**Background**
We build small paint lines for metalwork and furniture shops. A chain conveyor carries the parts past one spraying place, where a person now holds the gun. We need a six-axis industrial arm on its own stand, with an automatic spray gun, to take over that place. Some customers will later change the gun for a welding torch or a gripper. The shops' own fitters look after the arm.

**Goals**
- Carry 8 kg at the tool flange and reach 1,455 mm from the waist axis to the wrist centre.
- Reach these speeds, from waist to flange: 175, 175, 210, 450, 450 and 630 degrees a second.
- Return to a taught point within ±0.2 mm.
- Spray a surface 1.2 m from the waist axis, from 0.4 to 1.6 m above the floor, with the nozzle 200 mm away.
- Turn at least 300 degrees at the waist, to reach a flushing pot behind the arm.
- Hold its pose when the power fails, and still know it after a weekend without power.
- Let a fitter change wear parts on site with hand tools, the arm staying on its stand.

**Constraints**
- 300 a year, each working two shifts a day.
- At most 250 kg with stand and gun. The foot stays within 450 mm square and uses four M16 floor anchors spaced 344 by 240 mm.
- Tool flange to ISO 9409-1-40-4-M6. The gun weighs 0.5 kg and has two M6 threads 24 mm apart.
- A 10 mm air hose and two 5 mm tubes come from valves on the floor and must follow every movement.
- The control cabinet is a separate contract: 380 V, 4 kW, joined to the arm by plugs.
- Water-based paint mist, 5 to 40 °C, no explosive atmosphere.
- Robot safety to ISO 10218-1.
- Price aim: 12,000 euro for each arm, without cabinet.

# The design

**Getting the nozzle to the top and bottom of the work**

1. *Link lengths.* The shoulder lies 170 mm in front of the waist axis. The upper arm is 600 long, and the forearm 670 with an offset of 140, which makes √(670² + 140²) = 684. Together they reach 1,455.
2. *A pedestal of 330 mm.* The nozzle sits 169 mm beside the flange axis and 167 in front of the wrist centre. With the flange held sideways, the wrist centre works 1,200 − 200 − 169 = 831 mm out and 167 aside, which is 848 from the waist and 678 from the shoulder. At 1.6 m it is then √(678² + 865²) = 1,099 mm from the shoulder, within the 1,284 that the links span. With the base on the floor it would be 1,374, out of reach in this pose. Longer links would also do it, but they load every joint behind them.

**Twelve leads through a turning waist**

3. *J1 motor beside the axis.* A central motor would need no extra gears, but the leads would have to wrap round it. With the motor 110 mm to the side, they rise through a tube of 39 bore and only twist: 170° over 660 mm is 258° a metre, and the cable allows 360. The price is a 26 to 84 tooth gear pair ahead of the hollow reducer.
4. *Cycloidal and strain wave reducers.* A planetary gearbox with 3 arc minutes of play would let the flange move 1.2 mm at 1.41 m. The J1 gear pair has 0.2 mm of backlash, which the reducer behind it cuts to 0.2 / 84 / 32.54 × 1,455 = 0.11 mm at the wrist.

**An arm held from one side**

5. *No second shoulder bearing.* A forked arm would need one, and would enclose the shoulder motor. The J2 reducer's own bearings allow 2,000 N m. The estimated 45 kg from elbow to payload hangs about 0.1 m beside them, which is 44 N m, and a 0.3 s start of J1 brings about 600 more.
6. *Iron near the shoulder, aluminium beyond.* The upper arm is a hollow ductile iron beam with 7 mm walls. In aluminium of the same outline it would bend about 2.4 times as far. With the arm stretched level, each kilogram from the elbow on costs J2 about 0.6 × 9.81 = 5.9 N m or more, so the castings of elbow, forearm and wrist are A356.

**Keeping the wrist short**

7. *J5 and J6 motors in the forearm.* A J6 motor on the wrist would save a belt, a cross shaft and a mitre pair. Its 100 mm length would push the payload out and take 8 × 9.81 × 0.1 = 7.8 of the 21 N m that J5 has.

**What each axis needs and gets**

Link masses are estimates: upper arm 31 kg, elbow 20, forearm 13, wrist 4.

- **J1:** about 78 kg m² at full reach, the motor's rotor included, brought to 3.05 rad/s in 0.3 s, asks about 790 N m; peak 1,000. Its bearings see 480 + 76 × 9.81 × 0.17 = 607 N m at rest from arm and payload, about 1,290 on a ramp of J2, and allow 1,764.
- **J2:** the payload alone brings 8 × 9.81 × 1.41 = 111 N m. With the links the estimate is 480 at rest and 1,080 on a 0.3 s ramp; rated 560, peak 1,200.
- **J3:** estimated 145 at rest and 335 on a ramp; rated 170, peak 400. When J2 and J3 lift together, the controller takes 0.4 s, which asks about 380: too near 400 on estimates, so this ramp is to be worked out from weighed links.
- **J4:** estimated 15; rated 24. Its roller bearing allows 580 N m of tilt, against an estimated 420.
- **J5:** 8 × 9.81 × 0.125 = 9.8, and about 2 for the wrist; rated 21. A 60 x 78 bearing carries the other side of the fork.
- **J6:** rated 9, which holds 8 kg up to 115 mm off the axis.

At full speed the motors turn at 3,070, 3,530, 3,680, 4,690, 4,690 and 5,250 rpm. Their limits are 4,000, 4,000, 5,000 and three times 6,000.

**Hard ends of travel**

8. *A steel finger stops J1 at 171°.* At 137 mm radius the peak torque is 7.3 kN. On the 24 x 16 root, 40 mm away, that gives about 190 MPa, below the 235 MPa yield of S235. A run-away at full speed bends the finger, which is four screws to renew.
9. *J2 and J3 land on polyurethane buffers* 1.5° past their ranges. J4 has a steel stop block.

**A pedestal sized for stiffness**

10. *Column of 200 x 200 x 8.* J2's peak and the overhang tilt it with about 1.4 kN m. That is only 4 MPa, but it tips the wrist by 0.08 mm. A 100 mm tube with the same wall would give 0.7.

**Making 300 a year**

- **Housings, side covers and motor cover:** sand cast, with 1.5° draft and 3 mm of stock on machined faces. The price aim decides this: at 300 a year dies would not pay back, and iron cannot be die cast. One side cover casting fits both sides of the forearm.
- **Pedestal:** laser-cut plates and sawn tube, welded. The top is faced and drilled afterwards, so that weld distortion does not reach the base.
- **J1 gears:** hobbed and case-hardened 16MnCr5.
- **Shafts, tube, flange and rings:** turned; the bearing seats in the trunnion and the nose ring are cut in one chucking, so that they run true.
- **Motor plates and gaskets:** laser-cut.
- **Battery cover:** sintered PA12, which needs no tool.
- **Bought:** six servo motors with brakes and absolute encoders, six reducers, belts, pulleys, mitre gears, bearings, seals and connectors. J1 and J2 share one motor type.

**Leads and hoses**

- Eight leads go on in a 30 mm conduit behind the upper arm to a plate on the back of the elbow.
- Four short leads then twist through the hollow J4 reducer, 150° over 435 mm, or 345° a metre.
- Hoses run outside, held on each link as far as the forearm, with free loops between and one to the gun, so that a burst tube is changed without opening the arm.

**Assembly and service**

1. Weld, face, drill and paint the pedestal.
2. Build the waist upside down: reducer into turret, base onto reducer, then cable tube and leads. Set it on two locating pins.
3. Add the J1 motor, J2 drive and upper arm, then the elbow with its J3 and J4 drives.
4. Build the wrist into the forearm, screw the forearm to J4, plug in and fit its motors, and tension the belts on their slotted plates.
5. Close the covers, set each axis to zero with an 8 mm gauge, and fit the gun.

The J5 and J6 belts lie behind one cover each; the two cable ties that hold the hoses run round both covers, so they are cut first and renewed. The two encoder cells are changed one at a time, so the other keeps the count.

**Check against the brief**

The J2 and J3 locking pins and the moved lead clamp named below are still missing from the model that follows, and hold up its release.

- Payload 8 kg: met at rest by the torques above, with its centre of gravity at the flange and on estimated masses.
- Reach 1,455 mm: met.
- Speeds: met within the motors' limits.
- ±0.2 mm: to be tested.
- Spraying from 0.4 to 1.6 m: met; the wrist is 756 and 1,099 mm from the shoulder.
- Waist 300°: met, 340°.
- Holding and knowing its pose: the J2 and J3 brakes hold 10 × 121 = 1,210 and 3.2 × 105 = 336 N m, against 480 and 145; holding to be tested. Knowing is met: one 2.4 Ah cell gives 0.3 mA for 8,000 hours.
- Service by hand tools: met for belts, hoses, cells and four of the motors. Missed for the J2 and J3 motors, which take their brakes out with them, so that the arm would fall on the fitter: each of these joints needs a locking pin, whose place and size are to be worked out for 480 and 145 N m. A dead motor cannot drive its joint to the pin, so the arm must then hang from a hoist, which is more than hand tools. J4, J5 and J6 lose their brakes with their belts or motors too, so the tool comes off first. Missed for the J1 reducer and the leads through the waist, whose screws and clamp are reached from under the base, so that the arm has to leave its stand. The clamp must move to where a hand can reach it and draw its screws through the connector opening at the back of the base, with at least 170 / 0.36 = 472 mm of lead left above it for the twist; whether new leads can be threaded from there is to be tried. The J1 reducer carries the whole arm: will the buyer accept lifting the arm off for that job? Missed too for the J2 and J3 reducers, with about 68 and 37 kg of links to hoist off; the buyer must also say if a hoist will do there and for a dead motor. The J4 belt is awkward: four leads are unplugged, and J4 to J6 are set to zero again.
- Two shifts: rest loads lie within rated torques; life to be tested.
- 250 kg: met by estimate, 205 kg, or 220 with the 175 kg used for lifting the arm.
- Foot: met, 400 mm square on the given anchors.
- Tool flange and gun threads: met, four M6 on a 40 mm circle round a 25 mm recess, and two M6 for the gun.
- Hoses: met while J6 stays within ±180° (loops of 850, 740, 490, 400 and 680 mm, where 700, 550, 400, 330 and 570 are needed), missed over the rest of its ±360°; with the gun on, the controller keeps it within that. The gun bracket also limits J5 to 112° on one side. Both limits are open until the buyer agrees; otherwise the hoses need a rotary union and the bracket a new shape.
- Supply 380 V, 4 kW: the plugs are met, with two sockets on the base. The motors' ratings add up to 5.05 kW, so the draw in a working cycle is to be worked out and tested, and the ramps lengthened if it passes 4 kW.
- Paint mist: the side, motor, core and battery covers have gaskets; without its own, the battery cover would let mist in to the encoder cells. The shoulder cap has none, but hides only screw heads and a grease plug; to be tested. 5 to 40 °C is not shown: check the limits of motors and greases.
- ISO 10218-1: to be tested. A run-away crushes the J2 and J3 buffers, which are then renewed; whether the lugs and ribs behind them hold is to be worked out.
- 12,000 euro: not costed; quotes are needed before release. Sand casting, the shared motor type and the shared cover serve it.

design.py (build123d, millimetres) builds the pieces and their assembly, and ends with product, the parts list, where each made piece names the folder of its shop programs. Its other words: bodies: what moves as one, the first standing still; joins: how the copies of a body hold; joints: a tree, each at 0 in the pose drawn; couples: gears, screws, belts and cables; cables: drawn only; order: each copy with the way it comes from, and how far; show: about six seconds of the product at work; stands: false if it is held, hung or bolted down; mounted: what a wall, door or bench holds; yearly: how many are made in a year; spec: the ratings, loads, sizes and flows of such a product; drives: what moves each axis; tools: tool points with their payload; unit: two parts of one bought reducer or screw. Part 1 of 6:

FILE: design.py
"""Six-axis industrial arm, 1455 reach and 8 kg payload, on its pedestal, with an automatic spray gun."""

import functools
import math
from bisect import bisect
from itertools import accumulate
from typing import NamedTuple

from build123d import *


# ---------------------------------------------------------------- axes
# Each link is built in its own frame: X forward, Y to the robot's left, Z up, the origin on its joint.
PEDESTAL_H = 330
J2_OUT, J2_UP = 170, 405
ARM_L = 600
J4_UP = 140
FOREARM_L = 670
WRIST_L = 125
POSE = {"J1": 9, "J2": 21, "J3": -12, "J4": 10, "J5": 76, "J6": -20}  # from the zero pose: arm upright, forearm level
TRAVEL = {"J1": (-170, 170), "J2": (-70, 150), "J3": (-90, 80), "J4": (-150, 150), "J5": (-120, 120), "J6": (-360, 360)}

# ---------------------------------------------------------------- standard parts
PITCH = {3: 0.5, 4: 0.7, 5: 0.8, 6: 1, 8: 1.25, 10: 1.5, 12: 1.75, 16: 2}
CLEARANCE = {3: 3.4, 4: 4.5, 5: 5.5, 6: 6.6, 8: 9, 10: 11, 12: 13.5, 16: 18}
HEAD = {3: (5.5, 2.5), 4: (7, 3), 5: (8.5, 4), 6: (10, 5), 8: (13, 6), 10: (16, 8), 12: (18, 10), 16: (24, 14)}  # ISO 4762: head, key
HEXAGON = {3: 5.5, 5: 8, 6: 10}  # across the flats of pillars
DRILL_POINT, JIG_POINT = 140, 118  # carbide drills of the mill, and twist drills of the jig
STOCK = 3  # on cast faces that are machined
DRAFT = 1.5
EDGE_BREAK = 0.3  # chamfer on the cut edges that a hand meets; small plates are tumbled instead
FIT, PILOT_FIT = 0.04, 0.08  # come off a spigot, and off the large pilots of the cycloidal reducers
PRESS = 0.01  # of a bearing's inner ring, k5
CORD, SQUEEZE = 2.5, 0.2  # O-rings, and the share by which they and the gaskets are squeezed
GLAND = CORD * (1 - SQUEEZE)
HUB_RING, MOTOR_RING, DECK_RING = 40, 90, 90  # bores of O-rings
GROOVE_W, GROOVE_Z = 3.3, -8
THIN_CORD, THIN_GLAND, THIN_GROOVE = 2, 1.5, 2.7  # the thinner O-rings, and the depth and width of their grooves
PLUG_M, PLUG_PITCH, PLUG_L, PLUG_SPOT, SEAL_RING_T = 10, 1, 8, 16, 1  # DIN 908 grease plugs on DIN 7603 rings
SEAL_SMALL, SEAL_TUBE, SEAL_WRIST = (30, 47, 7), (45, 62, 8), (12, 28, 7)  # DIN 3760
BEARING_THIN, BEARING_SMALL = (60, 78, 10), (12, 24, 6)  # 6812, 6901
THIN_SEAT, SMALL_SEAT = BEARING_THIN[1], BEARING_SMALL[1]  # H7: the outer rings slide in
CLIP_THIN, CLIP_SMALL = (81, 2.5, 2.65), (25.2, 1.2, 1.3)  # DIN 472: groove, ring, slot
ZERO_W, ZERO_DEPTH = 8, 2.5  # an axis is at zero when a gauge key or pin of this size goes into both its links
OVERRUN = 1.5  # degrees from the end of a range to its buffer


class Motor(NamedTuple):
    frame: float
    flange: float
    length: float  # to the back of the encoder cap
    cap: float
    pilot: float
    pilot_h: float
    circle: float
    screw: int
    shaft: float
    shaft_l: float
    key: float


MOTOR_110 = Motor(110, 12, 185, 34, 95, 4, 130, 8, 19, 42, 6)
MOTOR_80 = Motor(80, 8, 146, 26, 70, 3, 90, 6, 19, 35, 6)
MOTOR_60 = Motor(60, 8, 100, 22, 50, 3, 70, 5, 14, 30, 5)
MOTOR_60_LONG = MOTOR_60._replace(length=120)
MOTOR_40 = Motor(40, 5, 100, 22, 30, 2.5, 46, 4, 8, 25, 3)


class Cycloid(NamedTuple):
    """A cycloidal reducer: the case flange seats on z = 0, its spigot points down and the output up."""
    od: float
    flange: float
    circle: float
    screw: int
    spigot: float
    spigot_l: float
    output: float
    output_z: float
    output_circle: float
    output_n: int
    output_screw: int
    bore: float
    sunk: float  # depth of the flange's counterbores


J1_UNIT = Cycloid(222, 16, 204, 8, 182, 16, 150, 45, 124, 12, 10, 61, 0)
J2_UNIT = Cycloid(183, 16, 168, 8, 151, 20, 130, 40, 90, 8, 12, 24, 0)
J3_UNIT = Cycloid(152, 21, 138, 6, 124, 18, 100, 27, 72, 8, 10, 22, 7)
CASE_SCREWS = 16
OUTPUT_PILOT = 4
J1_UNIT_RATIO, J2_RATIO, J3_RATIO, WAVE_RATIO = 32.54, 121, 105, 50

# Hollow strain wave unit, size 32: the flange seats on z = 0, and only its rim shows
J4_OD, J4_FLANGE, J4_CIRCLE, J4_SCREWS, J4_BODY, J4_DEPTH = 147, 11, 132, 12, 115, 32.5
J4_OUTPUT, J4_OUTPUT_Z, J4_OUTPUT_CIRCLE, J4_PILOT = 97, 25, 72, 3
J4_BORE, J4_INPUT, J4_INPUT_END, J4_INPUT_CIRCLE, J4_INPUT_Z = 36, 44, 54, 45, -39.5
# Compact strain wave unit, size 17, in J5 and J6: the output face is z = 0, the flange lies below it
WAVE_OUTPUT, WAVE_OUTPUT_CIRCLE, WAVE_BODY, WAVE_OD, WAVE_CIRCLE, WAVE_SCREWS = 46, 35, 63, 80, 71, 8
WAVE_NOSE, WAVE_FRONT, WAVE_BACK, WAVE_BOSS, WAVE_BOSS_Z, WAVE_PILOT = 3, 22, 30, 50, 32, 2

# ---------------------------------------------------------------- pedestal
FLOOR_W, FLOOR_T, FLOOR_CORNER, ANCHOR_AT = 400, 12, 40, (172, 120)
COLUMN_W, COLUMN_WALL, COLUMN_R = 200, 8, 12
TOP_T, TOP_STOCK, TOP_NOTCH, TOP_NOTCH_DEPTH, TOP_NOTCH_EDGE, TOP_HOLE = 16, 2, 160, 35, 1, 120
GUSSET_T, GUSSET_FOOT, GUSSET_HEAD, GUSSET_H, GUSSET_TOE, GUSSET_EYE, GUSSET_EYE_AT = 10, 92, 36, 246, 12, 28, (47, 62)

# ---------------------------------------------------------------- base and J1
FOOT_W, FOOT_T, FOOT_R, FOOT_SQUARE = 310, 18, 25, 260
# One locating pin enters a reamed hole of the foot, and the other a slot that points at the first, so that their pitch may be 2 out
DOWEL_D, DOWEL_PLAY, DOWEL_H, DOWEL_LEAD, DOWEL_SHANK, DOWEL_SHANK_L, DOWEL_AT, DOWEL_SLOT = 10, 0.02, 10, (1, 3.5), 8, 10, (132, 95), 15
DOWEL_PRESS = 0.02  # of its shank, p6 in H7
DRUM_R, DRUM_H, DRUM_WALL, COLLAR_R, COLLAR_H, COLLAR_BORE = 131, 152, 10, 120, 184, 226
DECK_UNDER, DECK_TOP, DECK_SPOT = 122, 146, 150
BOX_BACK, BOX_W, WINDOW_W, WINDOW_Z = 185, 170, 128, (24, 126)  # connector box at the back
J1_SEAT = 187
# The lug of the turret meets a steel finger, which bears the drive's peak torque. A run-away at full speed, reach and load, 290 J, bends it
# and ends within 5 degrees; the finger is then renewed
STOP_Z, STOP_T, STOP_X, STOP_W, STOP_PAD_X, STOP_SCREW_Y = 166, 16, (-214, -156), 144, (-178, -156), (42, 61)
FINGER_X, FINGER_W, FINGER_SLOT, FINGER_ANGLE, FINGER_PAD = (-188, -124), 24, 20, 179 - TRAVEL["J1"][1], (26, 3)
TUBE_D, TUBE_BORE, TUBE_TOP, TUBE_FLANGE, TUBE_FLANGE_T, TUBE_SEAT, TUBE_CIRCLE = 45, 39, 266, 76, 6, 50, 64
TUBE_RING, TUBE_GROOVE, TUBE_LEAD = TUBE_SEAT - 2 * THIN_GLAND, (128, 128 + THIN_GROOVE), (1.5, 5)  # the long lead-in lifts the lip of the seal
SUMP_D, SUMP_Z, SUMP_HOLE, SUMP_R, DRAIN_Z, DRAIN_ANGLE, DECK_RIB = 86, 138, 8, 36, 131, 105, 22  # old grease leaves under the reducer
PILLAR_L, PILLAR_STUD, HARNESS_CLAMP, HARNESS_SCREWS = 40, 10, (71, 30, 29), 52  # a half of DIN 3015-1 size 5
LOOP_START, LOOP_R, LOOP_CURL, LOOP_RISE = (75, 255), 90, 36, 40  # the slack coil of the leads: radius and angle of its clamp, and its radii
BASE_EARTH, FOOT_EARTH, J1_ZERO = (64, 165), (-88, -136), (-126, -46)  # radius and angle under the deck; places on the foot and on the connector box
MODULE, PINION_TEETH, WHEEL_TEETH, BACKLASH = 2, 26, 84, 0.1
WHEEL_Z, WHEEL_W, WHEEL_CIRCLE, CENTRE_D, CENTRE_BORE, CENTRE_FLANGE = 217, 14, 74, 60, 47, 86
WHEEL_BORE = 63  # its seat is the shoulder of the bearing
PINION_Z, PINION_W, PINION_HUB, PINION_RECESS, PINION_RECESS_H = 215, 18, 36, 27, 8.5
J1_MOTOR_ANGLE = 100
J1_MOTOR_R = MODULE * (PINION_TEETH + WHEEL_TEETH) / 2
J1_MOTOR_X, J1_MOTOR_Y = J1_MOTOR_R * math.cos(math.radians(J1_MOTOR_ANGLE)), J1_MOTOR_R * math.sin(math.radians(J1_MOTOR_ANGLE))

# ---------------------------------------------------------------- turret and J2
DISC_R, BAND_TOP, DOME_TOP, PAD_TOP, PAD_UNDER, PAD_W = 143, 232, 252, 266, 242, 118
GEAR_ROOM, GEAR_ROOF, CENTRE_BOSS, PINION_HOLE = 178, 234, 100, 62
LUG_W, LUG_IN, LUG_OUT, LUG_Z = 22, 125, 148, (162, 240)
EAR_AT, EAR_W, EAR_Z, EAR_HOLE = (95, 130), 40, (194, 216), 14
BARREL_R, J2_SEAT, J2_MOTOR_FACE, J2_ROOM, J2_ROOM_END, J2_SEAL_AT = 101, -82, 33, 144, 8, 17
# DIN 580, 230 kg. The arm, 175 kg, is lifted at J2 10 and J3 80, its forearm hanging in front of the eye, by three legs to a hook 1500 above the foot
# and over the centre of gravity, 140 before J1. The eye then takes 120 kg and the ears 40 and 15, and every leg runs clear of the links.
EYE_Y, EYE_M, EYE_L, EYE_COLLAR, EYE_D, EYE_SUNK = -42, 10, 17, 25, 45, 6
J2_STOP_R, J2_STOP_END, STOP_RIB = 116, -112, (24, 76)  # the stop ribs run on to the parting
J2_ZERO_R, J2_ZERO_PAD = 97, 20
J1_PLUG, J2_PLUG_R, J2_PLUG_Y, TURRET_EARTH = (-66, -20, 247), 66, 20, (-88, -62, 240)
TURRET_CLAMP, TURRET_CLAMP_TURN = (-52, -92, 240), -60  # its seat is sunk into the dome, so that the saddle bears all round its screw
BEARING_FLOAT = 0.5  # room over the outer ring of the J1 bearing: the reducer alone locates the centre gear
CROWN_COLLAR, CROWN_COLLAR_T, CROWN_D, CROWN_PRESS, CROWN_TOP, CROWN_LIP = 61, 2, 54, 0.08, 285, 34  # the bush over the cable tube
CROWN_INSERT, SLEEVE_INSERT, GLAND_INSERT = (42, 14), (26, 10), (30, 14)  # rubber inserts that grip the leads
# Rows of the shoulder support: z, X from and to, Y from and to, fullness, parting
SUPPORT = [(222, 10, 134, -108, 108, 2.2, 0), (238, 22, 147, -108, 100, 2.3, 0), (254, 42, 160, -100, 76, 2.6, 0), (277, 60, 181, -90, 52, 3.1, 0),
           (310, 69, 216, -85, 36, 4, 0), (350, 69, 254, -84, 26, 5, 0), (J2_UP + BARREL_R, J2_OUT - BARREL_R, J2_OUT + BARREL_R, -84, 23, 6, 0)]
SUPPORT_ROOM = [(246, 72, 136, -62, 38, 3, 0), (277, 76, 163, -62, 30, 3.5, 0), (314, 84, 190, -56, 16, 4, 0)]
CORE_WINDOW, CORE_COVER, CORE_COVER_T, CORE_SCREWS, CORE_SEAT = (52, 34), (76, 46), 2, 64, (80, 50)  # covered core openings of turret and arm
SUPPORT_WINDOW_AT = (50, -12, 291)

# ---------------------------------------------------------------- upper arm and J3
HUB2_R, HUB3_R, ARM_WALL = 86, 73, 7
HUB2_FACE, HUB3_FACE = J2_SEAT - J2_UNIT.output_z + OUTPUT_PILOT, -123
HUB2_POCKET, HUB2_FLOOR, HUB3_POCKET, HUB3_FLOOR = 116, -142, 116, -147
CAP_D, CAP_T, CAP_Y, CAP_TILT, CAP_CIRCLE = 144, 2, -176, 14, 130
ARM_WINDOWS, ARM_WINDOW_RIM = [(250, -162), (410, -164)], 13  # z and Y of their seats on the inner side
ARM_FEED_RIB, ARM_FEED_FLANK = (42, 30), 25  # inside the beam, from each hub to the rim of a window: the risers of the hubs feed the rims through them
BUFFER_D, BUFFER_H, BUFFER_M, BUFFER_STUD, ARM_LUG_W, ARM_LUG_H = 25, 15, 8, 10, 36, 28
J2_BUFFER_Y, J3_BUFFER_Y, J3_STOP_R = -99, -88, 95
ARM_LUGS = [(J2_BUFFER_Y, J2_STOP_R, 50), (J3_BUFFER_Y, ARM_L - J3_STOP_R, -6)]  # Y and z of the buffers, and how far the gusset runs along the beam
ARM_CLAMPS, ARM_CLAMP_X = [(150, -172), (526, -176)], -65  # z and Y on the back of the arm
ARM_EARTH, EARTH_BOSS = (210, -178), 14
# Rows of the arm: z, Y from and to, X from and to, fullness, parting
ARM = [(-HUB2_R, -172, -121, -HUB2_R, HUB2_R, 7, 0), (16, -186, -121, -84, 84, 7, 0), (66, -200, -130, -76, 76, 5, 0), (130, -209, -146, -64, 64, 3.6, 0),
       (200, -214, -153, -59, 59, 3.2, 0), (320, -219, -160, -54, 54, 3.2, 0), (430, -217, -161, -52, 52, 3.2, 0), (490, -208, -153, -54, 54, 3.5, 0),
       (540, -193, -135, -63, 63, 5, 0), (585, -181, -125, -72, 72, 7, 0), (ARM_L + HUB3_R, -179, -125, -HUB3_R, HUB3_R, 7, 0)]

# ---------------------------------------------------------------- elbow and J4
ELBOW_R, ROLL_R, ELBOW_BACK = 78, 72, -25
J3_SEAT, J3_MOTOR_FACE, J3_ROOM, J3_ROOM_END, J3_SEAL_AT, J3_PLUG_R = -100, 20, 114, -2, 5, 50
J4_SEAT, J4_BOSS_X, J4_ROOM_END, J4_ROOM_X, J4_MOUTH = 58, (26, 50), 15, -4, 84  # the barrel swells to the flange of the reducer
TOP_PAD, TOP_PAD_X, TOP_PAD_Z, TOP_PAD_HOLES = (64, 68), 24, 73, (28, 44)
ELBOW_CLAMP = (111, -62, 29)
ELBOW_POCKET, ELBOW_POCKET_AT, ELBOW_POCKET_R = (34, 50, 44), (17, -47, 95), 10  # cores out the corner between the two barrels, from the dry room of J4
ELBOW_BLOCK, ELBOW_BLOCK_TOP = 30, 87  # on the barrel of J3
ELBOW_RIBS, ELBOW_RIB, ELBOW_RIB_X = [(140, -80), (153, -77)], (56, 9), 24  # z and Y of the ribs on its side
BELT_CASE_Y, BELT_CASE_H, BELT_CASE_FRONT, BELT_ROOM_H, BELT_TILT, BELT_CASE_DROP = (-60, 132), 116, 24, 64, 10, 18  # the motor lies a little below J4
BELT_ROOM_FLARE = 76  # its height at the driven pulley
# A plate on the back of the elbow carries the glands and the plugs, so that the cover comes off with every lead in place
GLAND_PLATE_T, GLAND_PLATE_SUNK, GLAND_SEAT, GLAND_WALL = 8, 4.5, 62, 4
BELT_WINDOW, MOTOR_WINDOW_Y, MOTOR_WINDOW_H = 74, (34, 119), 92
CONDUIT_GLAND, J3_GLANDS = (172, -12), [(152, 37), (184, 37)]  # on the plate: outward from J4, and down
HOOD_Y, HOOD_H, HOOD_TOP_Y, HOOD_DEPTH, HOOD_WALL, HOOD_FLANGE_T, HOOD_RIM, HOOD_LEAN = (-63, 220), 122, (-16, 156), 163, 4, 6, 9, 4.5
PLUG_PLATE_Y, PLUG_PLATE_H, PLUG_PLATE_T, PLUG_PILLAR_AT, PLUG_PILLAR_L = (-16, 38), (44, 85), 2, (26, 36), 120
WRIST_SOCKET_Y, WRIST_SOCKET_PITCH = 11, 29
SOCKET_BEND, SOCKET_TURNS = 21, (0, 22, -22, 0)  # the radius on which each lead comes to its socket, and from where
HOLLOW_WEB, HOLLOW_ROOM, HOLLOW_SPIGOT, HOLLOW_TAPER_X, SKIRT_BORE, SKIRT_GAP = 8, 84, 92, 87, 143, 1  # the skirt of the hollow shaft covers the screws and the stop
J4_STOP_R, J4_STOP_ANGLE, J4_STOP_L, J4_STOP_FOOT, J4_STOP_NOTCH = (58.5, 70.5), 45, 10.5, 5, (18, 10)
J4_DOG_R, J4_DOG_SUNK = 64.5, 1  # a screw head on the hollow shaft meets the stop block at 153 degrees
SLEEVE_D, SLEEVE_BORE, SLEEVE_FLANGE, SLEEVE_FLANGE_T, SLEEVE_END, SLEEVE_CIRCLE, SLEEVE_NOSE = 27, 23, 47, 3, -20, 38, 31
SLEEVE_GRIP = 320  # where the leads are held in the forearm
# Rows of the elbow: z, X from and to, Y from and to, fullness, parting
ELBOW = [(-ELBOW_R, -ELBOW_R, ELBOW_R, -97, 10, 6, 0), (12, -76, 80, -97, 13, 6, 0), (45, -58, 72, -95, 24, 5, 0), (80, -22, 56, -91, 46, 5, 0),
         (120, -22, 56, -82, 68, 6, 0), (J4_UP + ROLL_R, -22, 56, -ROLL_R, ROLL_R, 7, 0)]

# ---------------------------------------------------------------- belts, 3 mm pitch
BELT_PITCH, BELT_W, BELT_BACK, BELT_LAND, BELT_TOOTH = 3, 9, 0.8, 0.38, (0.5, 0.9, 1.1)  # tooth: half its tip, half its root, height
BELTS = {"J4": (56, 70, 113), "J5": (32, 40, 162), "J6": (36, 36, 223)}  # teeth of the motor's pulley, the driven pulley and the belt
PULLEY_HUB_L, PULLEY_RIM, PULLEY_FACE, PULLEY_GROOVE, SET_M = 6, 1.2, 10.3, 1.3, 3
PULLEY_MID = PULLEY_HUB_L + PULLEY_RIM + PULLEY_FACE / 2
J4_BELT_X, PULLEY_Y = -9, 60.5
PLATE_T, PLATE_H, PLATE_L, PLATE_SCREWS, PLATE_SLIDE = 6, 88, {60: 64, 40: 52}, {60: (44, 76), 40: (32, 76)}, 5

# ---------------------------------------------------------------- forearm
ROOT_X, ROOT_T, ROOT_D, ROOT_CIRCLE, ROOT_ANGLES, SCALLOP_D, SCALLOP_IN = 97, 10, 136, 116, (30, 60), 50, 51.5
NECK_R, NECK_X, NECK_WALL = 48, (146, 240), 7
BODY_X, BODY_H, BODY_W, BODY_CORNER = 285, 54, 59, 35  # half height and half width
FORK_X, FORK_GAP, FORK_PAD = 572, 37.5, 106
BAY_X, BAY_H, BAY_FLOOR, BAY_WINDOW_H = (350, 526), 46, 46, 32  # motor bay
J6_FLOOR, J6_FLOOR_END = 54, 428  # higher for the short shaft of the J6 motor
TOP_PANEL, ROOT_PIN_IN = (385, 565, 38), 5
ROOT_SLOT = 8  # the spigot centres the forearm; the dowel only clocks it, in a slot that points at the axis
J5_SEAT, J5_RECESS, J5_BEARING_Y, J5_SHOULDER = -50, 82, 42, 74
COVER_WALL, COVER_SCREW_X, COVER_SCREW_R, COVER_SEAT, COVER_NOTCH = 4, (332, 548), 47.5, 9, 8
COVER = [(0, 0, 0), (10, 0.8, 5), (19, 3.5, 18), (24.5, 8, 34), (27, 15, 52)]  # height, and how far the outline draws in all round and at the tail
PANEL, PANEL_DEPTH = (400, 690, 30), 1
COVER_GASKET_T = 1
COVER_GAP = COVER_GASKET_T * (1 - SQUEEZE)
TIE_X, TIE_W, TIE_T = (372, 520), 5, 1.2
# Rows of the bell between neck and body: x, Y from and to, Z from and to, fullness
BELL = [(232, -46, 46, -46, 46, 2), (250, -53, 53, -51, 51, 2.2), (270, -57, 57, -52.5, 52.5, 2.6), (325, -56, 56, -52, 52, 3)]

# ---------------------------------------------------------------- wrist
WRIST_W, NOSE_D, NOSE_X, WRIST_ROOM, WRIST_FLOOR, WRIST_BORE = 36.5, 92, 66, 72, -21, 44
WRIST_PLUG_X, WRIST_SEAM_Y, RIVET_D, RIVET_DEPTH = 48, -26, 2.5, 3  # the small holes take the rivets of name plates
J5_RING, J5_CORD, J5_GLAND = 42, 1.5, 1.15  # O-ring round the screws of the J5 output
J5_OUTPUT = J5_SEAT + WAVE_FRONT
RING_D, RING_END, RING_SPIGOT, J6_OUTPUT = 102, 94, 40, 113
TRUNNION_END, TRUNNION_CIRCLE, CARTRIDGE_D = 58, 52, 36
MITRE_MODULE, MITRE_TEETH, MITRE_FACE, MITRE_BACK, MITRE_HUB, MITRE_BORE, SHIM_T = 1.5, 20, 6, 25.5, 21, 10, 0.5  # shims set the backlash
BEARING_AT, LIP_T, LIP_D = (26, 42), 2, 21  # from the crossing of J5 and J6
SHAFT_ENDS, SHAFT_COLLAR, KEY_W, KEY_L, KEY_DEPTH, KEY_AT = (11, 79), 15.5, 3, 10, 1.8, (18.5, 71)
FLANGE_D, FLANGE_SKIRT, FLANGE_SKIRT_X, FLANGE_SUNK = 76, 66, 103, 5
ISO_CIRCLE, ISO_M, ISO_PIN, ISO_RECESS, ISO_RIM, ISO_DEPTH = 40, 6, 6, 25, 50, 6  # ISO 9409-1-40-4-M6

# ---------------------------------------------------------------- tool
BRACKET_T, BRACKET_W, BRACKET_TIP_W, BRACKET_L, BRACKET_SPIGOT, BRACKET_SUNK = 8, 56, 26, 130, 4, 4
PIN_L, PIN_IN = 12, 7  # both its holes are blind, so that it cannot fall out
POST_D, POST_L, POST_AT = 12, 14, (92, 116)
GUN_W, GUN_H, GUN_L, GUN_AT = 34, 40, 72, 76


# ---------------------------------------------------------------- hoses
class Clip(NamedTuple):
    """A rubber-lined clamp to DIN 3016-1: it lies on z = 0 with its screw on the z axis, and what it holds runs along y at x = -reach."""
    d: float
    width: float
    band: float
    liner: float
    reach: float
    screw: int

    @property
    def height(self):
        return self.d / 2 + self.liner + self.band

    @property
    def legs(self):
        return 2 * self.band + 0.2


AIR_D, TUBE_HOSE_D, BOND_D, WRAP_D = 10, 5, 4, 18  # the air hose, the tubes for paint and trigger air, a bonding lead, and the spiral wrap round them
HOSE_PLACES = {"air": (-3, 0), "trigger": (4, 2.6), "paint": (4, -2.6), "earth": (0.3, 6.2)}  # in the bundle, whose x points up at the forearm
WAIST_CLIP, HOSE_CLIP, BOND_CLIP = Clip(WRAP_D, 15, 1, 1.8, 17, 6), Clip(WRAP_D, 12, 0.8, 1.5, 18, 5), Clip(BOND_D, 12, 0.8, 1.5, 11, 5)
FOOT_CLIP, HOSE_PILLAR, HOSE_PILLAR_L = (-25, 8), (-20, -138, 208), 80  # x and z on the foot; the pillar keeps the hoses clear of the J1 stop
ARM_CLIP_TURN, ELBOW_CLIP_TURN, GUN_CLIP, GUN_CLIP_TURN = -60, -120, (46, 0), -90
HOSE_UNDER_Y = -52  # where the ties hold the hoses under the forearm
WRAP_END, WRAP_UNDER, WRAP_TIES = 36, (-48, -64), (7, 11, 24, 25, 26, 27, 30)  # the wrap ends short of the first; the stations of its own ties
HOSE_BUNDLE, HOSE_TIE_D = 16, 2  # small ties bundle the hoses and swing with them; they are round cords

# ---------------------------------------------------------------- electrics
PANEL_W, PANEL_H, PANEL_T, GASKET_T, PANEL_SCREWS = 158, 132, 5, 2, (144, 118)
PANEL_GAP = GASKET_T * (1 - SQUEEZE)
SOCKET_AT, SOCKET_HOLE, SOCKET_FLANGE, SOCKET_SCREWS = (32, -22), 42, 51, 39.7
BOARD_W, BOARD_H, BOARD_T, BOARD_AT, BOARD_HOLES, STANDOFF_L = 116, 38, 1.6, 29, (108, 30), 10
CELL_D, CELL_L, CELL_PITCH, HOLDER, HOLDER_SCREWS, LEAD_HOLE = 14.5, 50.5, 15.5, (58, 33, 14), 28, 8
BOARD_PLUGS, BOARD_HEADER, BOARD_LEADS, LEAD_PITCH = [(16 * k - 40, -10) for k in range(6)], (0, 9), (37, 14), 3.6  # on the board, whose y runs down the plate
LID, LID_WALL, LID_EAR_T, LID_SCREWS = (86, 40, 22), 2, 3, 94  # its rim and gasket clear the flange of the grommet
CONDUIT_D, CLAMP_W, CLAMP_L, CLAMP_FOOT_T, CLAMP_H, CLAMP_SEAT = 30, 24, 40, 4, 26, 22
CLAMP_EARS, CLAMP_EAR_T, CLAMP_SCREWS, CLAMP_SQUEEZE = 50, 8, 41, 0.4
CLAMP_BOSS, CLAMP_TOP, CLAMP_INSERT = 14, 50, 7.5  # a boss on each cap takes the screw of a clip
TERMINAL_T, TERMINAL_L = 0.8, 17
LOCK_WASHER = (5.3, 11, 1.2)  # DIN 6796, pressed flat
COUPLING_M, COUPLING_D, COUPLING_FRONT, COUPLING_BACK, COUPLING_L, COUPLING_NUT = 16, 19, 11.5, 12, 40, (18, 2)  # the sockets and plugs of the wrist leads, from the back of their plate
LEAD_D = (8, 5, 8, 5, 7, 5, 6, 5, 6, 5, 6, 5)  # the power lead and the encoder lead of each axis
LEAD_RING, LEAD_ANGLES, LEAD_CORE = 15, (135, 172, 20, 60, 305, 340, 205, 238, 272, 200, 330, 90), 3.8  # in J1, nine lie round the last three
CONDUIT_RING, CONDUIT_ANGLES, SLEEVE_RING = 17, (230, 276, 180, 135, 90, 45, 0, 317), 11  # the leads of J3 to J6 in the conduit, and the last four in J4


class LeadGland(NamedTuple):
    m: int
    flats: float
    height: float
    lead: float


GLAND_D, GLAND_PITCH, LEAD_GLAND_THREAD = 40, 1.5, 6  # the entry thread of the conduit's gland; the pitch of all three; the length of the small ones
LEAD_GLANDS = [LeadGland(16, 18, 21, LEAD_D[4]), LeadGland(12, 14, 19, LEAD_D[5])]


# ---------------------------------------------------------------- features
def on_x(x, way=1, y=0, z=0):
    return Plane((x, y, z), x_dir=(0, 1, 0), z_dir=(way, 0, 0))


def on_y(y, way=1, x=0, z=0):
    return Plane((x, y, z), x_dir=(1, 0, 0), z_dir=(0, way, 0))


def on_z(z, way=1, x=0, y=0):
    return Plane((x, y, z), x_dir=(1, 0, 0), z_dir=(0, 0, way))


def polar(r, angle):
    return r * math.cos(math.radians(angle)), r * math.sin(math.radians(angle))


def circle_of(d, n, start=0):
    return [polar(d / 2, start + 360 * k / n) for k in range(n)]


def corners_of(w, h):
    return [(a * w / 2, b * h / 2) for a, b in ((1, 1), (-1, 1), (-1, -1), (1, -1))]


CENTRE = [(0, 0)]
J1_BUNDLE = [polar(LEAD_RING - d / 2 if k < 9 else LEAD_CORE, angle) for k, (d, angle) in enumerate(zip(LEAD_D, LEAD_ANGLES))]
CONDUIT_BUNDLE, J4_BUNDLE = [polar(CONDUIT_RING / 2, angle) for angle in CONDUIT_ANGLES], circle_of(SLEEVE_RING, 4, 45)


class Holes(NamedTuple):
    """Drilled, tapped or reamed holes in a face whose z points out of the metal."""
    name: str
    face: Plane
    at: list
    d: float
    depth: float
    kind: str = "drill"
    pitch: float = 0
    point: float = DRILL_POINT

    @property
    def pilot(self):
        """Diameter and depth of the drilled hole."""
        if self.kind == "tap":
            return round(self.d - self.pitch, 2), self.depth + 3 * self.pitch
        return (self.d - 0.2, self.depth + 1) if self.kind == "ream" else (self.d, self.depth)


class Bore(NamedTuple):
    """Round seats: steps of (diameter, depth) from a face. A depth of 0 is a spot face; `above` is the metal that may stand over the face."""
    name: str
    face: Plane
    steps: list
    at: list = CENTRE
    above: float = STOCK + 3
    lead: float = 0  # chamfer at the mouth of each step that locates something


class Flat(NamedTuple):
    """A milled flat of w by h with corners of radius r."""
    name: str
    face: Plane
    w: float
    h: float
    r: float = 10
    above: float = STOCK + 3


class Undercut(NamedTuple):
    """What a disc cutter takes: diameter d, between two depths under a face."""
    name: str
    face: Plane
    d: float
    top: float
    bottom: float
    at: list = CENTRE


class Groove(NamedTuple):
    """A ring groove in a face, from diameter `bore` to d."""
    name: str
    face: Plane
    bore: float
    d: float
    depth: float


class Bolts(NamedTuple):
    """A set of screws whose heads bear on `seat`, and that pass through `grip` before their thread takes."""
    seat: Plane
    at: list
    m: int
    length: float
    grip: float

    def tapped(self, name, through=0):
        depth = through + 2 * PITCH[self.m] if through else math.ceil(self.length - self.grip + 2 * PITCH[self.m])
        return Holes(name, self.seat.offset(-self.grip), self.at, self.m, depth, "tap", PITCH[self.m])

    def clear(self, name):
        return Holes(name, self.seat, self.at, CLEARANCE[self.m], self.grip + 0.5)


def revolved(plane, points, at=CENTRE, mode=Mode.ADD):
    """Revolves an outline of (radius, height) about the plane's z, at each place."""
    solid = Solid.revolve(Face(Wire.make_polygon([(r, 0, z) for r, z in points])), 360, Axis.Z)
    add([plane.location * Pos(*p) * solid for p in at], mode=mode)


def rod(plane, d, low, high, at=CENTRE, mode=Mode.ADD):
    revolved(plane, [(0, low), (d / 2, low), (d / 2, high), (0, high)], at, mode)


def pad(plane, w, h, r, height, draft=0.0, both=False, mode=Mode.ADD):
    """A rounded block that rises from the plane."""
    with BuildSketch(plane, mode=Mode.PRIVATE) as outline:
        RectangleRounded(w, h, r)
    extrude(outline.sketch, amount=height, taper=draft, both=both, mode=mode)


def machine(*features):
    """Cuts holes, seats and flats out of the piece that is being built."""
    for f in features:
        if isinstance(f, Holes):
            d, depth = f.pilot
            wide = [(f.d / 2, -f.depth), (d / 2, -f.depth)] if d < f.d else []
            revolved(f.face, [(0, 1), (f.d / 2, 1), *wide, (d / 2, -depth), (0, -depth - d / 2 / math.tan(math.radians(f.point / 2)))], f.at, Mode.SUBTRACT)
        elif isinstance(f, Bore):
            points, top = [(0, f.above)], f.above
            for k, (d, depth) in enumerate(f.steps):
                points += [(d / 2 + f.lead, top), (d / 2, top - f.lead)] if k and f.lead and f.steps[k - 1][0] - d > 3 * f.lead else [(d / 2, top)]
                points.append((d / 2, top := -depth))
            revolved(f.face, [*points, (0, top)], f.at, Mode.SUBTRACT)
        elif isinstance(f, Flat):
            pad(f.face, f.w, f.h, f.r, f.above, mode=Mode.SUBTRACT)
        elif isinstance(f, Groove):
            revolved(f.face, [(f.bore / 2, 0), (f.d / 2, 0), (f.d / 2, -f.depth), (f.bore / 2, -f.depth)], mode=Mode.SUBTRACT)
        else:
            rod(f.face, f.d, -f.bottom, -f.top, f.at, Mode.SUBTRACT)


def zero_slot(joint, face, length=24, above=STOCK + 3):
    """Takes the gauge key; it runs along the face's x."""
    return Flat(f"zero slot of {joint}", face.offset(-ZERO_DEPTH), length, ZERO_W, ZERO_W / 2 - 0.5, above)


def across(plane):
    """The same plane with its x turned by a right angle."""
    return Plane(plane.origin, x_dir=plane.y_dir, z_dir=plane.z_dir)


def stepped(start, steps, edge=0.5, inside=False):
    """The outline of a shaft or a bore: from `start`, steps of (diameter, where it ends), with each outer edge chamfered."""
    way, points, low = -1 if inside else 1, [], start
    for k, (d, high) in enumerate(steps):
        r = d / 2
        rises = [way * (r - steps[j][0] / 2) if 0 <= j < len(steps) else 3 * edge for j in (k - 1, k + 1)]
        first, last = (min(edge, max(rise, 0) / 2) for rise in rises)
        points += [(r - way * first, low), (r, low + first)] if first > 0.1 else [(r, low)]
        points += [(r, high - last), (r - way * last, high)] if last > 0.1 else [(r, high)]
        low = high
    return points


def turned(outside, inside=None, plane=Plane.XY, mode=Mode.ADD):
    """A round body between two outlines that run the same way."""
    revolved(plane, [*outside, *(inside or [(0, outside[0][1]), (0, outside[-1][1])])[::-1]], mode=mode)


def keyway(plane, bore, width, low, high):
    """A hub's keyway to DIN 6885, on the plane's +x side."""
    with Locations(plane.location * Pos(keyway_top(bore, width) / 2, 0, (low + high) / 2)):
        Box(keyway_top(bore, width), width, high - low, mode=Mode.SUBTRACT)


def keyway_top(bore, width):
    return bore / 2 + {3: 1.4, 5: 2.3, 6: 2.8}[width]


# ---------------------------------------------------------------- lofted bodies
def section(x, y0, y1, z0, z1, n, mid, slope, side):
    """The outline across X at x: y0 to y1 wide at height mid, z0 to z1 high. n: 2 an ellipse, 3 full, 6 nearly square; (above, below) if they differ. Both halves lean in from mid by slope, the draft."""
    y, half, edges = (y0 + y1) / 2, (y1 - y0) / 2, []
    for high, power in zip((z1 - mid, z0 - mid), n if isinstance(n, tuple) else (n, n)):
        if abs(high) < 1e-6:
            edges.append(Edge.make_line((x, y1, mid), (x, y0, mid)))
            continue
        lean = min(slope * abs(high), 0.6 * half)
        turns = [k * math.pi / 400 for k in range(401)]
        rise = [abs(math.sin(t)) ** (2 / power) if 0 < k < 400 else 0 for k, t in enumerate(turns)]
        fine = [Vector(x, y + (half - lean * r) * math.copysign(abs(math.cos(t)) ** (2 / power), math.cos(t)), mid + high * r) for t, r in zip(turns, rise)]
        run = [0, *accumulate((b - a).length for a, b in zip(fine, fine[1:]))]
        spots = [(bisect(run, s := run[-1] * k / 12) - 1, s) for k in range(1, 12)]
        points = [fine[0], *(fine[i] + (fine[i + 1] - fine[i]) * ((s - run[i]) / (run[i + 1] - run[i])) for i, s in spots), fine[-1]]
        ways = [Vector(0, -lean, way * high).normalized() * (run[-1] / 12) for way in (1, -1)]
        edges.append(Edge.make_spline(points, ways, parameters=list(range(13)), scale=False))
    return Wire([edges[side < 0], Edge.make_line((x, y0, mid), (x, y1, mid))] if side else edges)


def rounded(s, depth, how):
    """Rows that close the end s over depth: a "dome", a barrel about "y" or "z" (which narrows at its tip, for draft), or "flat" with an edge of that radius."""
    x, y0, y1, z0, z1, n, mid = s
    y, out = (y0 + y1) / 2, []
    for f in (0.12, 0.2, 0.3, 0.4, 0.5, 0.6, 0.7, 0.8, 0.87, 0.93, 0.97, 0.99, 1):
        fy, fz = {"dome": (f, f), "y": (1, f), "z": (f, 1 - (1 - f) ** 4 * 1.3), "flat": (1, 1)}[how]
        edge = abs(depth) * (1 - f) * (how == "flat")
        out.append((x + depth * (1 - math.sqrt(1 - f * f)), y + (y0 - y) * fy + edge, y + (y1 - y) * fy - edge, mid + (z0 - mid) * fz + edge, mid + (z1 - mid) * fz - edge, n, mid))
    return out


def even(rows):
    """Rows at even steps, on curves that pass through the given ones and never overshoot them: a loft through uneven sections bulges."""
    flat = [(*r[:5], *(r[5] if isinstance(r[5], tuple) else (r[5], r[5])), r[6]) for r in rows]
    steps = [math.hypot(b[0] - a[0], max(abs(v - u) for u, v in zip(a[1:5], b[1:5]))) for a, b in zip(flat, flat[1:])]
    rates = [[(v - u) / h for u, v in zip(a, b)] for a, b, h in zip(flat, flat[1:], steps)]
    slopes = [rates[0], *([2 * p * q / (p + q) if p * q > 0 else 0 for p, q in zip(a, b)] for a, b in zip(rates, rates[1:])), rates[-1]]
    out, count = [], min(max(round(sum(steps) / 15), 20), 40)
    for i in range(count):
        s, k = i * sum(steps) / (count - 1), 0
        while k < len(steps) - 1 and s > steps[k]:
            s, k = s - steps[k], k + 1
        t, h = s / steps[k], steps[k]
        r = [(1 + 2 * t) * (1 - t) ** 2 * a + t * (1 - t) ** 2 * h * p + t * t * (3 - 2 * t) * b + t * t * (t - 1) * h * q for a, b, p, q in zip(flat[k], flat[k + 1], slopes[k], slopes[k + 1])]
        out.append((*r[:5], (r[5], r[6]), r[7]))
    return out


def laid(rows, wall, start, end, past):
    rows = [(*r[:5], r[5] if len(r) > 5 else 2.5, r[6] if len(r) > 6 else (r[3] + r[4]) / 2) for r in rows]
    if wall:
        slope = lambda k, i: (rows[min(k + 1, len(rows) - 1)][i] - rows[max(k - 1, 0)][i]) / (rows[min(k + 1, len(rows) - 1)][0] - rows[max(k - 1, 0)][0])
        rows = [(r[0], *(r[i] + wall * math.hypot(1, slope(k, i)) * (1 if i % 2 else -1) for i in range(1, 5)), *r[5:]) for k, r in enumerate(rows)]
    for way, how in ((1, start), (-1, end)):
        first, rest = (rows[0], rows[1:]) if way > 0 else (rows[-1], rows[-2::-1])
        first = (first[0] + way * (wall if how else -past * bool(wall)), *first[1:])
        rows = ((rounded(first, way * max(how[0] - wall, 1), how[1]) if how else [first]) + rest)[::way]
    return even(rows)


def body(rows, wall=0.0, start=None, end=None, side=0, past=1.0, draft=1.5, at=Plane.XY):
    """A smooth solid along X through rows (x, y0, y1, z0, z1, n, mid); n and mid may be left off; mid = z0 (a flat bottom) is for solid bodies with square or dome ends only.
    start, end: (depth, "dome", "y", "z" or "flat") closes that end inside the first or last x, round or with an edge radius, and the next row lies further in than depth; None cuts it square and leaves it open.
    With wall: the room inside, which runs past an open end. side: 1 or -1 gives only what lies above or below mid; a room then reaches 1 past it, so that a half shell is the one less the other. at: where X, Y and Z lie."""
    rows = [(*r[:6], r[6] - side * bool(wall)) for r in laid(rows, wall, start, end, past)]
    near = [(rows[max(k - 1, 0)], rows[min(k + 1, len(rows) - 1)]) for k in range(len(rows))]
    steep = [min(math.hypot(1, max(abs(b[1] - a[1]), abs(b[2] - a[2])) / (b[0] - a[0])), 4) for a, b in near]
    return Solid.make_loft([at * section(*r, math.tan(math.radians(draft)) * s, side) for r, s in zip(rows, steep)])


# ---------------------------------------------------------------- frames and seats
WORLD = Location()
BASE = Pos(0, 0, PEDESTAL_H) * Rot(0, 0, -90)
TURRET = BASE * Rot(0, 0, POSE["J1"])
UPPER_ARM = TURRET * Pos(J2_OUT, 0, J2_UP) * Rot(0, POSE["J2"], 0)
ELBOW_FRAME = UPPER_ARM * Pos(0, 0, ARM_L) * Rot(0, POSE["J3"], 0)
FOREARM = ELBOW_FRAME * Pos(0, 0, J4_UP) * Rot(POSE["J4"], 0, 0)
WRIST = FOREARM * Pos(FOREARM_L, 0, 0) * Rot(0, POSE["J5"], 0)
FLANGE = WRIST * Rot(POSE["J6"], 0, 0)
ALONG_X = Plane((0, 0, 0), x_dir=(0, 0, 1), z_dir=(1, 0, 0))  # for round pieces on J4 and J6
UP_PULL_Y = Plane((0, 0, 0), x_dir=(0, 0, 1), z_dir=(0, 1, 0))  # for rows that rise, parted across Y
UP_PULL_X = Plane((0, 0, 0), x_dir=(0, 0, 1), z_dir=(-1, 0, 0))  # the same, parted across X


def belt_radii(joint):
    return [n * BELT_PITCH / (2 * math.pi) for n in BELTS[joint][:2]]


def belt_centres(joint):
    (r1, r2), length = belt_radii(joint), BELTS[joint][2] * BELT_PITCH
    runs = length - math.pi * (r1 + r2)
    return (runs + math.sqrt(runs ** 2 - 8 * (r1 - r2) ** 2)) / 4


J4_MOTOR_Y, J5_MOTOR_X, J6_MOTOR_X = belt_centres("J4"), FOREARM_L - belt_centres("J5"), FOREARM_L - belt_centres("J6")
J4_BELT_WAY = Vector(0, *polar(1, -BELT_TILT))

# Where the units seat, each in the frame of the link that carries it
J1_UNIT_AT, J2_UNIT_AT, J3_UNIT_AT = on_z(J1_SEAT, -1), on_y(J2_SEAT, -1, J2_OUT, J2_UP), on_y(J3_SEAT, -1)
J4_UNIT_AT, J5_UNIT_AT, J6_UNIT_AT = on_x(J4_SEAT, 1, 0, J4_UP), on_y(J5_OUTPUT, 1, FOREARM_L), ALONG_X.offset(J6_OUTPUT)
J1_MOTOR_AT = Plane((J1_MOTOR_X, J1_MOTOR_Y, PAD_TOP), x_dir=(-1, 0, 0), z_dir=(0, 0, -1))
J2_MOTOR_AT = Plane((J2_OUT, J2_MOTOR_FACE, J2_UP), x_dir=(0, 0, -1), z_dir=(0, -1, 0))
J3_MOTOR_AT = Plane((0, J3_MOTOR_FACE, 0), x_dir=(-1, 0, 0), z_dir=(0, -1, 0))
J4_MOTOR_AT = Plane(Vector(ELBOW_BACK - PLATE_T, 0, J4_UP) + J4_BELT_WAY * J4_MOTOR_Y, x_dir=J4_BELT_WAY, z_dir=(1, 0, 0))
J4_INPUT_AT = Plane(J4_UNIT_AT.origin, x_dir=J4_BELT_WAY, z_dir=(1, 0, 0))
J5_MOTOR_AT = Plane((J5_MOTOR_X, -BAY_FLOOR, 0), x_dir=(-1, 0, 0), z_dir=(0, -1, 0))
J6_MOTOR_AT = Plane((J6_MOTOR_X, J6_FLOOR, 0), x_dir=(-1, 0, 0), z_dir=(0, 1, 0))
CAP_AT = Plane((0, CAP_Y, 0), x_dir=(1, 0, 0), z_dir=(0, -math.cos(math.radians(CAP_TILT)), -math.sin(math.radians(CAP_TILT))))
WINDOW_AT = on_x(-BOX_BACK, -1, 0, sum(WINDOW_Z) / 2)
PANEL_AT = Plane(WINDOW_AT.offset(PANEL_GAP).origin, x_dir=(0, -1, 0), z_dir=(-1, 0, 0))
ELBOW_BACK_AT = on_x(ELBOW_BACK, -1, 0, J4_UP)
BELT_CASE_AT = Plane(ELBOW_BACK_AT.origin, x_dir=J4_BELT_WAY, z_dir=(-1, 0, 0))
GLAND_PLATE_AT = BELT_CASE_AT.offset(COVER_GAP)
HOOD_AT = GLAND_PLATE_AT.offset(GLAND_PLATE_T + COVER_GAP)
LOOP_Z, PILLARS = DECK_UNDER - PILLAR_L - HARNESS_CLAMP[2], circle_of(HARNESS_SCREWS, 2)
PILLARS_AT = Plane((*polar(*LOOP_START), DECK_UNDER), x_dir=(*polar(1, LOOP_START[1]), 0), z_dir=(0, 0, -1))
BASE_CLAMP_AT = PILLARS_AT.offset(DECK_UNDER - LOOP_Z)
DRAIN_AT = Plane((*polar(DRUM_R - 3.5, DRAIN_ANGLE), DRAIN_Z), z_dir=(*polar(1, DRAIN_ANGLE), 0))
TURRET_CLAMP_AT = Plane(TURRET_CLAMP, x_dir=(*polar(1, TURRET_CLAMP_TURN), 0), z_dir=(0, 0, 1))
ARM_CLAMPS_AT = [on_x(ARM_CLAMP_X, -1, y, z) for z, y in ARM_CLAMPS]
ELBOW_CLAMP_AT = Plane(ELBOW_CLAMP, x_dir=(0, 0, 1), z_dir=(1, 0, 0))
BUFFERS_AT = [on_x(way * ARM_LUG_W / 2, way, y, z) for y, z, _ in ARM_LUGS for way in (1, -1)]
CORE_COVERS_AT = [on_x(SUPPORT_WINDOW_AT[0], -1, *SUPPORT_WINDOW_AT[1:]), *(across(on_y(y, 1, 0, z)) for z, y in ARM_WINDOWS)]
EYE_AT = on_z(J2_UP + BARREL_R - EYE_SUNK, 1, J2_OUT, EYE_Y)
# Grease goes in on one side of each gear room and out on the other
J1_PLUG_AT, J2_PLUG_AT, J3_PLUG_AT = on_z(J1_PLUG[2], 1, *J1_PLUG[:2]), on_y(J2_PLUG_Y, 1, J2_OUT, J2_UP + J2_PLUG_R), on_y(J3_MOTOR_FACE, 1, 0, -J3_PLUG_R)
HUB_PLUGS_AT = [on_y(HUB2_FLOOR, -1), on_y(HUB3_FLOOR, -1, 0, ARM_L)]

WRIST_PLUGS_AT = [on_z(NOSE_D / 2 - 3, 1, WRIST_PLUG_X), on_z(4 - BODY_H, -1)]
ROOT_PIN_AT = [(-ROOT_CIRCLE / 2, 0)]  # the forearm fits the hollow shaft in one position
FOOT_DOWELS = [(way * DOWEL_AT[0], DOWEL_AT[1]) for way in (1, -1)]
ISO_HOLES, ISO_PIN_AT, WAVE_OUTPUT_HOLES = circle_of(ISO_CIRCLE, 4, 45), [(ISO_CIRCLE / 2, 0)], circle_of(WAVE_OUTPUT_CIRCLE, 12, 15)
FLANGE_HOLES = [polar(WAVE_OUTPUT_CIRCLE / 2, 90 * k + a) for k in (1, 2, 3) for a in (-15, 15)]  # those that keep clear of the tool screws and the pin
COVER_HOLES = [(FOREARM_L + COVER_SCREW_R, 0), *((x, way * COVER_SCREW_R) for x in COVER_SCREW_X for way in (1, -1))]
GLAND_PLATE_HOLES = [(y, way * (BELT_CASE_H / 2 - 5)) for y in (-8, 42, 104) for way in (1, -1)]
HOOD_HOLES = [(HOOD_Y[0] + 5, 0), (HOOD_Y[1] - 5, 0), *((y, way * (HOOD_H / 2 - 5)) for y in (10, 92, 174) for way in (1, -1))]
PLUG_PILLARS = [(PLUG_PILLAR_AT[0], way * PLUG_PILLAR_AT[1]) for way in (1, -1)]
WRIST_SOCKETS = [(WRIST_SOCKET_Y + y, -z) for y, z in corners_of(WRIST_SOCKET_PITCH, WRIST_SOCKET_PITCH)]
FOOT_CLIP_AT = Plane((FOOT_CLIP[0], (FOOT_CLIP[1] + STOCK) * math.tan(math.radians(DRAFT)) - FOOT_W / 2, FOOT_CLIP[1]), x_dir=(1, 0, 0), z_dir=(0, *polar(1, 180 - DRAFT)))
HOSE_PILLAR_AT = on_y(HOSE_PILLAR[1], -1, HOSE_PILLAR[0], HOSE_PILLAR[2])


def back_of(plane, by):
    """The plane `by` behind this one, looking the other way."""
    return Plane(plane.offset(-by).origin, x_dir=plane.x_dir, z_dir=-plane.z_dir)


def motor_holes(motor):
    return circle_of(motor.circle, 2 if motor is MOTOR_40 else 4, 45)


def motor_bolts(motor, at, length):
    flip = [(x, -y) for x, y in motor_holes(motor)]
    return Bolts(back_of(at, motor.flange), flip, motor.screw, length, motor.flange)


def case_bolts(unit, at, length):
    grip = unit.flange - unit.sunk
    return Bolts(at.offset(grip), circle_of(unit.circle, CASE_SCREWS, 180 / CASE_SCREWS), unit.screw, length, grip)


def output_bolts(unit, seat, length, grip):
    return Bolts(seat, circle_of(unit.output_circle, unit.output_n), unit.output_screw, length, grip)


def clamp_bolts(at):
    return Bolts(at.offset(CLAMP_FOOT_T), CENTRE, 6, 12, CLAMP_FOOT_T)


def clip_bolt(at, length, *clips):
    grip = sum(clip.legs for clip in clips)
    return Bolts(at.offset(grip), CENTRE, clips[0].screw, length, grip)


def earth_bolt(at, length=10):
    """On a conical spring washer and a ring terminal."""
    grip = TERMINAL_T + LOCK_WASHER[2]
    return Bolts(at.offset(grip), CENTRE, 5, length, grip)


J1_OUTPUT = J1_SEAT - J1_UNIT.output_z
J4_OUTPUT_X = J4_SEAT + J4_OUTPUT_Z
J2_INPUT_L, J3_INPUT_L = J2_MOTOR_FACE - J2_SEAT - 20, J3_MOTOR_FACE - J3_SEAT - 17  # motor flange to the tip of the input gear
FOOT_BOLTS = Bolts(on_z(FOOT_T - 2 + 3), corners_of(FOOT_SQUARE, FOOT_SQUARE), 16, 35, FOOT_T - 2 + 3)  # on a washer
J1_OUTPUT_BOLTS = output_bolts(J1_UNIT, on_z(DECK_UNDER, -1), 35, J1_OUTPUT - DECK_UNDER)
J1_CASE_BOLTS = case_bolts(J1_UNIT, J1_UNIT_AT, 30)
TUBE_BOLTS = Bolts(on_z(DECK_UNDER - TUBE_FLANGE_T, -1), circle_of(TUBE_CIRCLE, 4, 45), 5, 14, TUBE_FLANGE_T)
STOP_BOLTS = Bolts(on_z(STOP_Z + STOP_T), [(sum(STOP_PAD_X) / 2, way * y) for y in STOP_SCREW_Y for way in (1, -1)], 10, 35, STOP_T)
HARNESS_BOLTS = Bolts(BASE_CLAMP_AT.offset(HARNESS_CLAMP[2]), PILLARS, 6, 65, 2 * HARNESS_CLAMP[2])
CORE_BOLTS = [Bolts(at.offset(PANEL_GAP + CORE_COVER_T), circle_of(CORE_SCREWS, 2), 4, 10, PANEL_GAP + CORE_COVER_T) for at in CORE_COVERS_AT]
# Bonding leads are screwed to bare seats on the foot, the turret, the upper arm and the gun
BOND_BOLTS = [earth_bolt(at) for at in (
    Plane((*FOOT_EARTH, FOOT_T - 2), x_dir=(0, -1, 0)), Plane(TURRET_EARTH, x_dir=(*polar(1, TURRET_CLAMP_TURN - 60), 0)),
    Plane((ARM_CLAMP_X, *ARM_EARTH[::-1]), x_dir=(0, 1, 0), z_dir=(-1, 0, 0)), Plane((GUN_L - 16, GUN_W / 2, GUN_H - 12), x_dir=(-1, 0, 0), z_dir=(0, 1, 0)))]
BASE_EARTH_BOLT = earth_bolt(Plane((*polar(*BASE_EARTH), DECK_UNDER), x_dir=(*polar(1, BASE_EARTH[1]), 0), z_dir=(0, 0, -1)))
WHEEL_BOLTS = Bolts(on_z(8), circle_of(WHEEL_CIRCLE, 6), 5, 14, 8)  # in the frame of the wheel
J1_MOTOR_BOLTS, J2_MOTOR_BOLTS = motor_bolts(MOTOR_110, J1_MOTOR_AT, 25), motor_bolts(MOTOR_110, J2_MOTOR_AT, 25)
PINION_BOLT = Bolts(on_z(PINION_Z + PINION_RECESS_H - 2, -1, J1_MOTOR_X, J1_MOTOR_Y), CENTRE, 6, 14, 2.5)
J2_CASE_BOLTS, J3_CASE_BOLTS = case_bolts(J2_UNIT, J2_UNIT_AT, 30), case_bolts(J3_UNIT, J3_UNIT_AT, 25)
J2_INPUT_BOLT = Bolts(J2_MOTOR_AT.offset(J2_INPUT_L + SEAL_RING_T), CENTRE, 6, 65, J2_INPUT_L + SEAL_RING_T - MOTOR_110.shaft_l)  # on a bonded seal
J3_INPUT_BOLT = Bolts(J3_MOTOR_AT.offset(J3_INPUT_L + SEAL_RING_T), CENTRE, 6, 80, J3_INPUT_L + SEAL_RING_T - MOTOR_80.shaft_l)
J2_OUTPUT_BOLTS = output_bolts(J2_UNIT, on_y(HUB2_FLOOR, -1), 35, HUB2_FACE - OUTPUT_PILOT - HUB2_FLOOR)
J3_OUTPUT_BOLTS = output_bolts(J3_UNIT, on_y(HUB3_FLOOR, -1, 0, ARM_L), 35, HUB3_FACE - OUTPUT_PILOT - HUB3_FLOOR)
CAP_BOLTS = Bolts(CAP_AT.offset(CAP_T), circle_of(CAP_CIRCLE, 4, 45), 4, 8, CAP_T)
J3_MOTOR_BOLTS = motor_bolts(MOTOR_80, J3_MOTOR_AT, 20)
J4_CASE_HOLES = sorted(circle_of(J4_CIRCLE, J4_SCREWS, 15))
J4_CASE_BOLTS = Bolts(J4_UNIT_AT.offset(J4_FLANGE), J4_CASE_HOLES[2:], 5, 20, J4_FLANGE)
J4_STOP_BOLTS = Bolts(J4_CASE_BOLTS.seat.offset(J4_STOP_FOOT), J4_CASE_HOLES[:2], 5, 30, J4_FLANGE + J4_STOP_FOOT)  # only the two holes on the right are deep enough for them
J4_DOG_BOLT = Bolts(on_x(J4_OUTPUT_X - J4_PILOT + J4_DOG_SUNK, -1, J4_DOG_R), CENTRE, 6, 8, 0)
J4_OUTPUT_BOLTS = Bolts(ALONG_X.offset(J4_OUTPUT_X + HOLLOW_WEB), circle_of(J4_OUTPUT_CIRCLE, J4_SCREWS, 15), 5, 14, HOLLOW_WEB)
J4_PULLEY_BOLTS = Bolts(back_of(J4_INPUT_AT, 8 - J4_INPUT_Z), circle_of(J4_INPUT_CIRCLE, 6), 4, 12, 8)
SLEEVE_BOLTS = Bolts(ALONG_X.offset(J4_OUTPUT_X + HOLLOW_WEB + SLEEVE_FLANGE_T), circle_of(SLEEVE_CIRCLE, 3), 3, 8, SLEEVE_FLANGE_T)
ROOT_BOLTS = Bolts(ALONG_X.offset(ROOT_X + ROOT_T), [polar(ROOT_CIRCLE / 2, 90 * k + a) for k in range(4) for a in ROOT_ANGLES], 6, 20, ROOT_T)
J4_MOTOR_BOLTS, J5_MOTOR_BOLTS, J6_MOTOR_BOLTS = motor_bolts(MOTOR_60_LONG, J4_MOTOR_AT, 14), motor_bolts(MOTOR_60, J5_MOTOR_AT, 14), motor_bolts(MOTOR_40, J6_MOTOR_AT, 10)
J4_PLATE_BOLTS = Bolts(back_of(J4_MOTOR_AT, 0.8), corners_of(*PLATE_SCREWS[60]), 4, 14, PLATE_T + 0.8)  # on washers
J5_PLATE_BOLTS = Bolts(J5_MOTOR_AT.offset(PLATE_T + 0.8), corners_of(*PLATE_SCREWS[60]), 4, 14, PLATE_T + 0.8)
J6_PLATE_BOLTS = Bolts(J6_MOTOR_AT.offset(PLATE_T + 0.8), corners_of(*PLATE_SCREWS[40]), 4, 14, PLATE_T + 0.8)
GLAND_PLATE_BOLTS = Bolts(GLAND_PLATE_AT.offset(GLAND_PLATE_T - GLAND_PLATE_SUNK), GLAND_PLATE_HOLES, 4, 12, COVER_GAP + GLAND_PLATE_T - GLAND_PLATE_SUNK)
HOOD_BOLTS = Bolts(HOOD_AT.offset(HOOD_FLANGE_T), HOOD_HOLES, 4, 14, COVER_GAP + HOOD_FLANGE_T)
PLUG_PLATE_BOLTS = Bolts(GLAND_PLATE_AT.offset(GLAND_PLATE_T + PLUG_PILLAR_L + PLUG_PLATE_T), PLUG_PILLARS, 5, 10, PLUG_PLATE_T)
J5_CASE_BOLTS = Bolts(back_of(J5_UNIT_AT, WAVE_BACK), circle_of(WAVE_CIRCLE, WAVE_SCREWS), 4, 20, WAVE_BACK - WAVE_FRONT)
J5_OUTPUT_BOLTS = Bolts(on_y(WRIST_FLOOR), WAVE_OUTPUT_HOLES, 4, 14, WRIST_FLOOR - J5_OUTPUT)
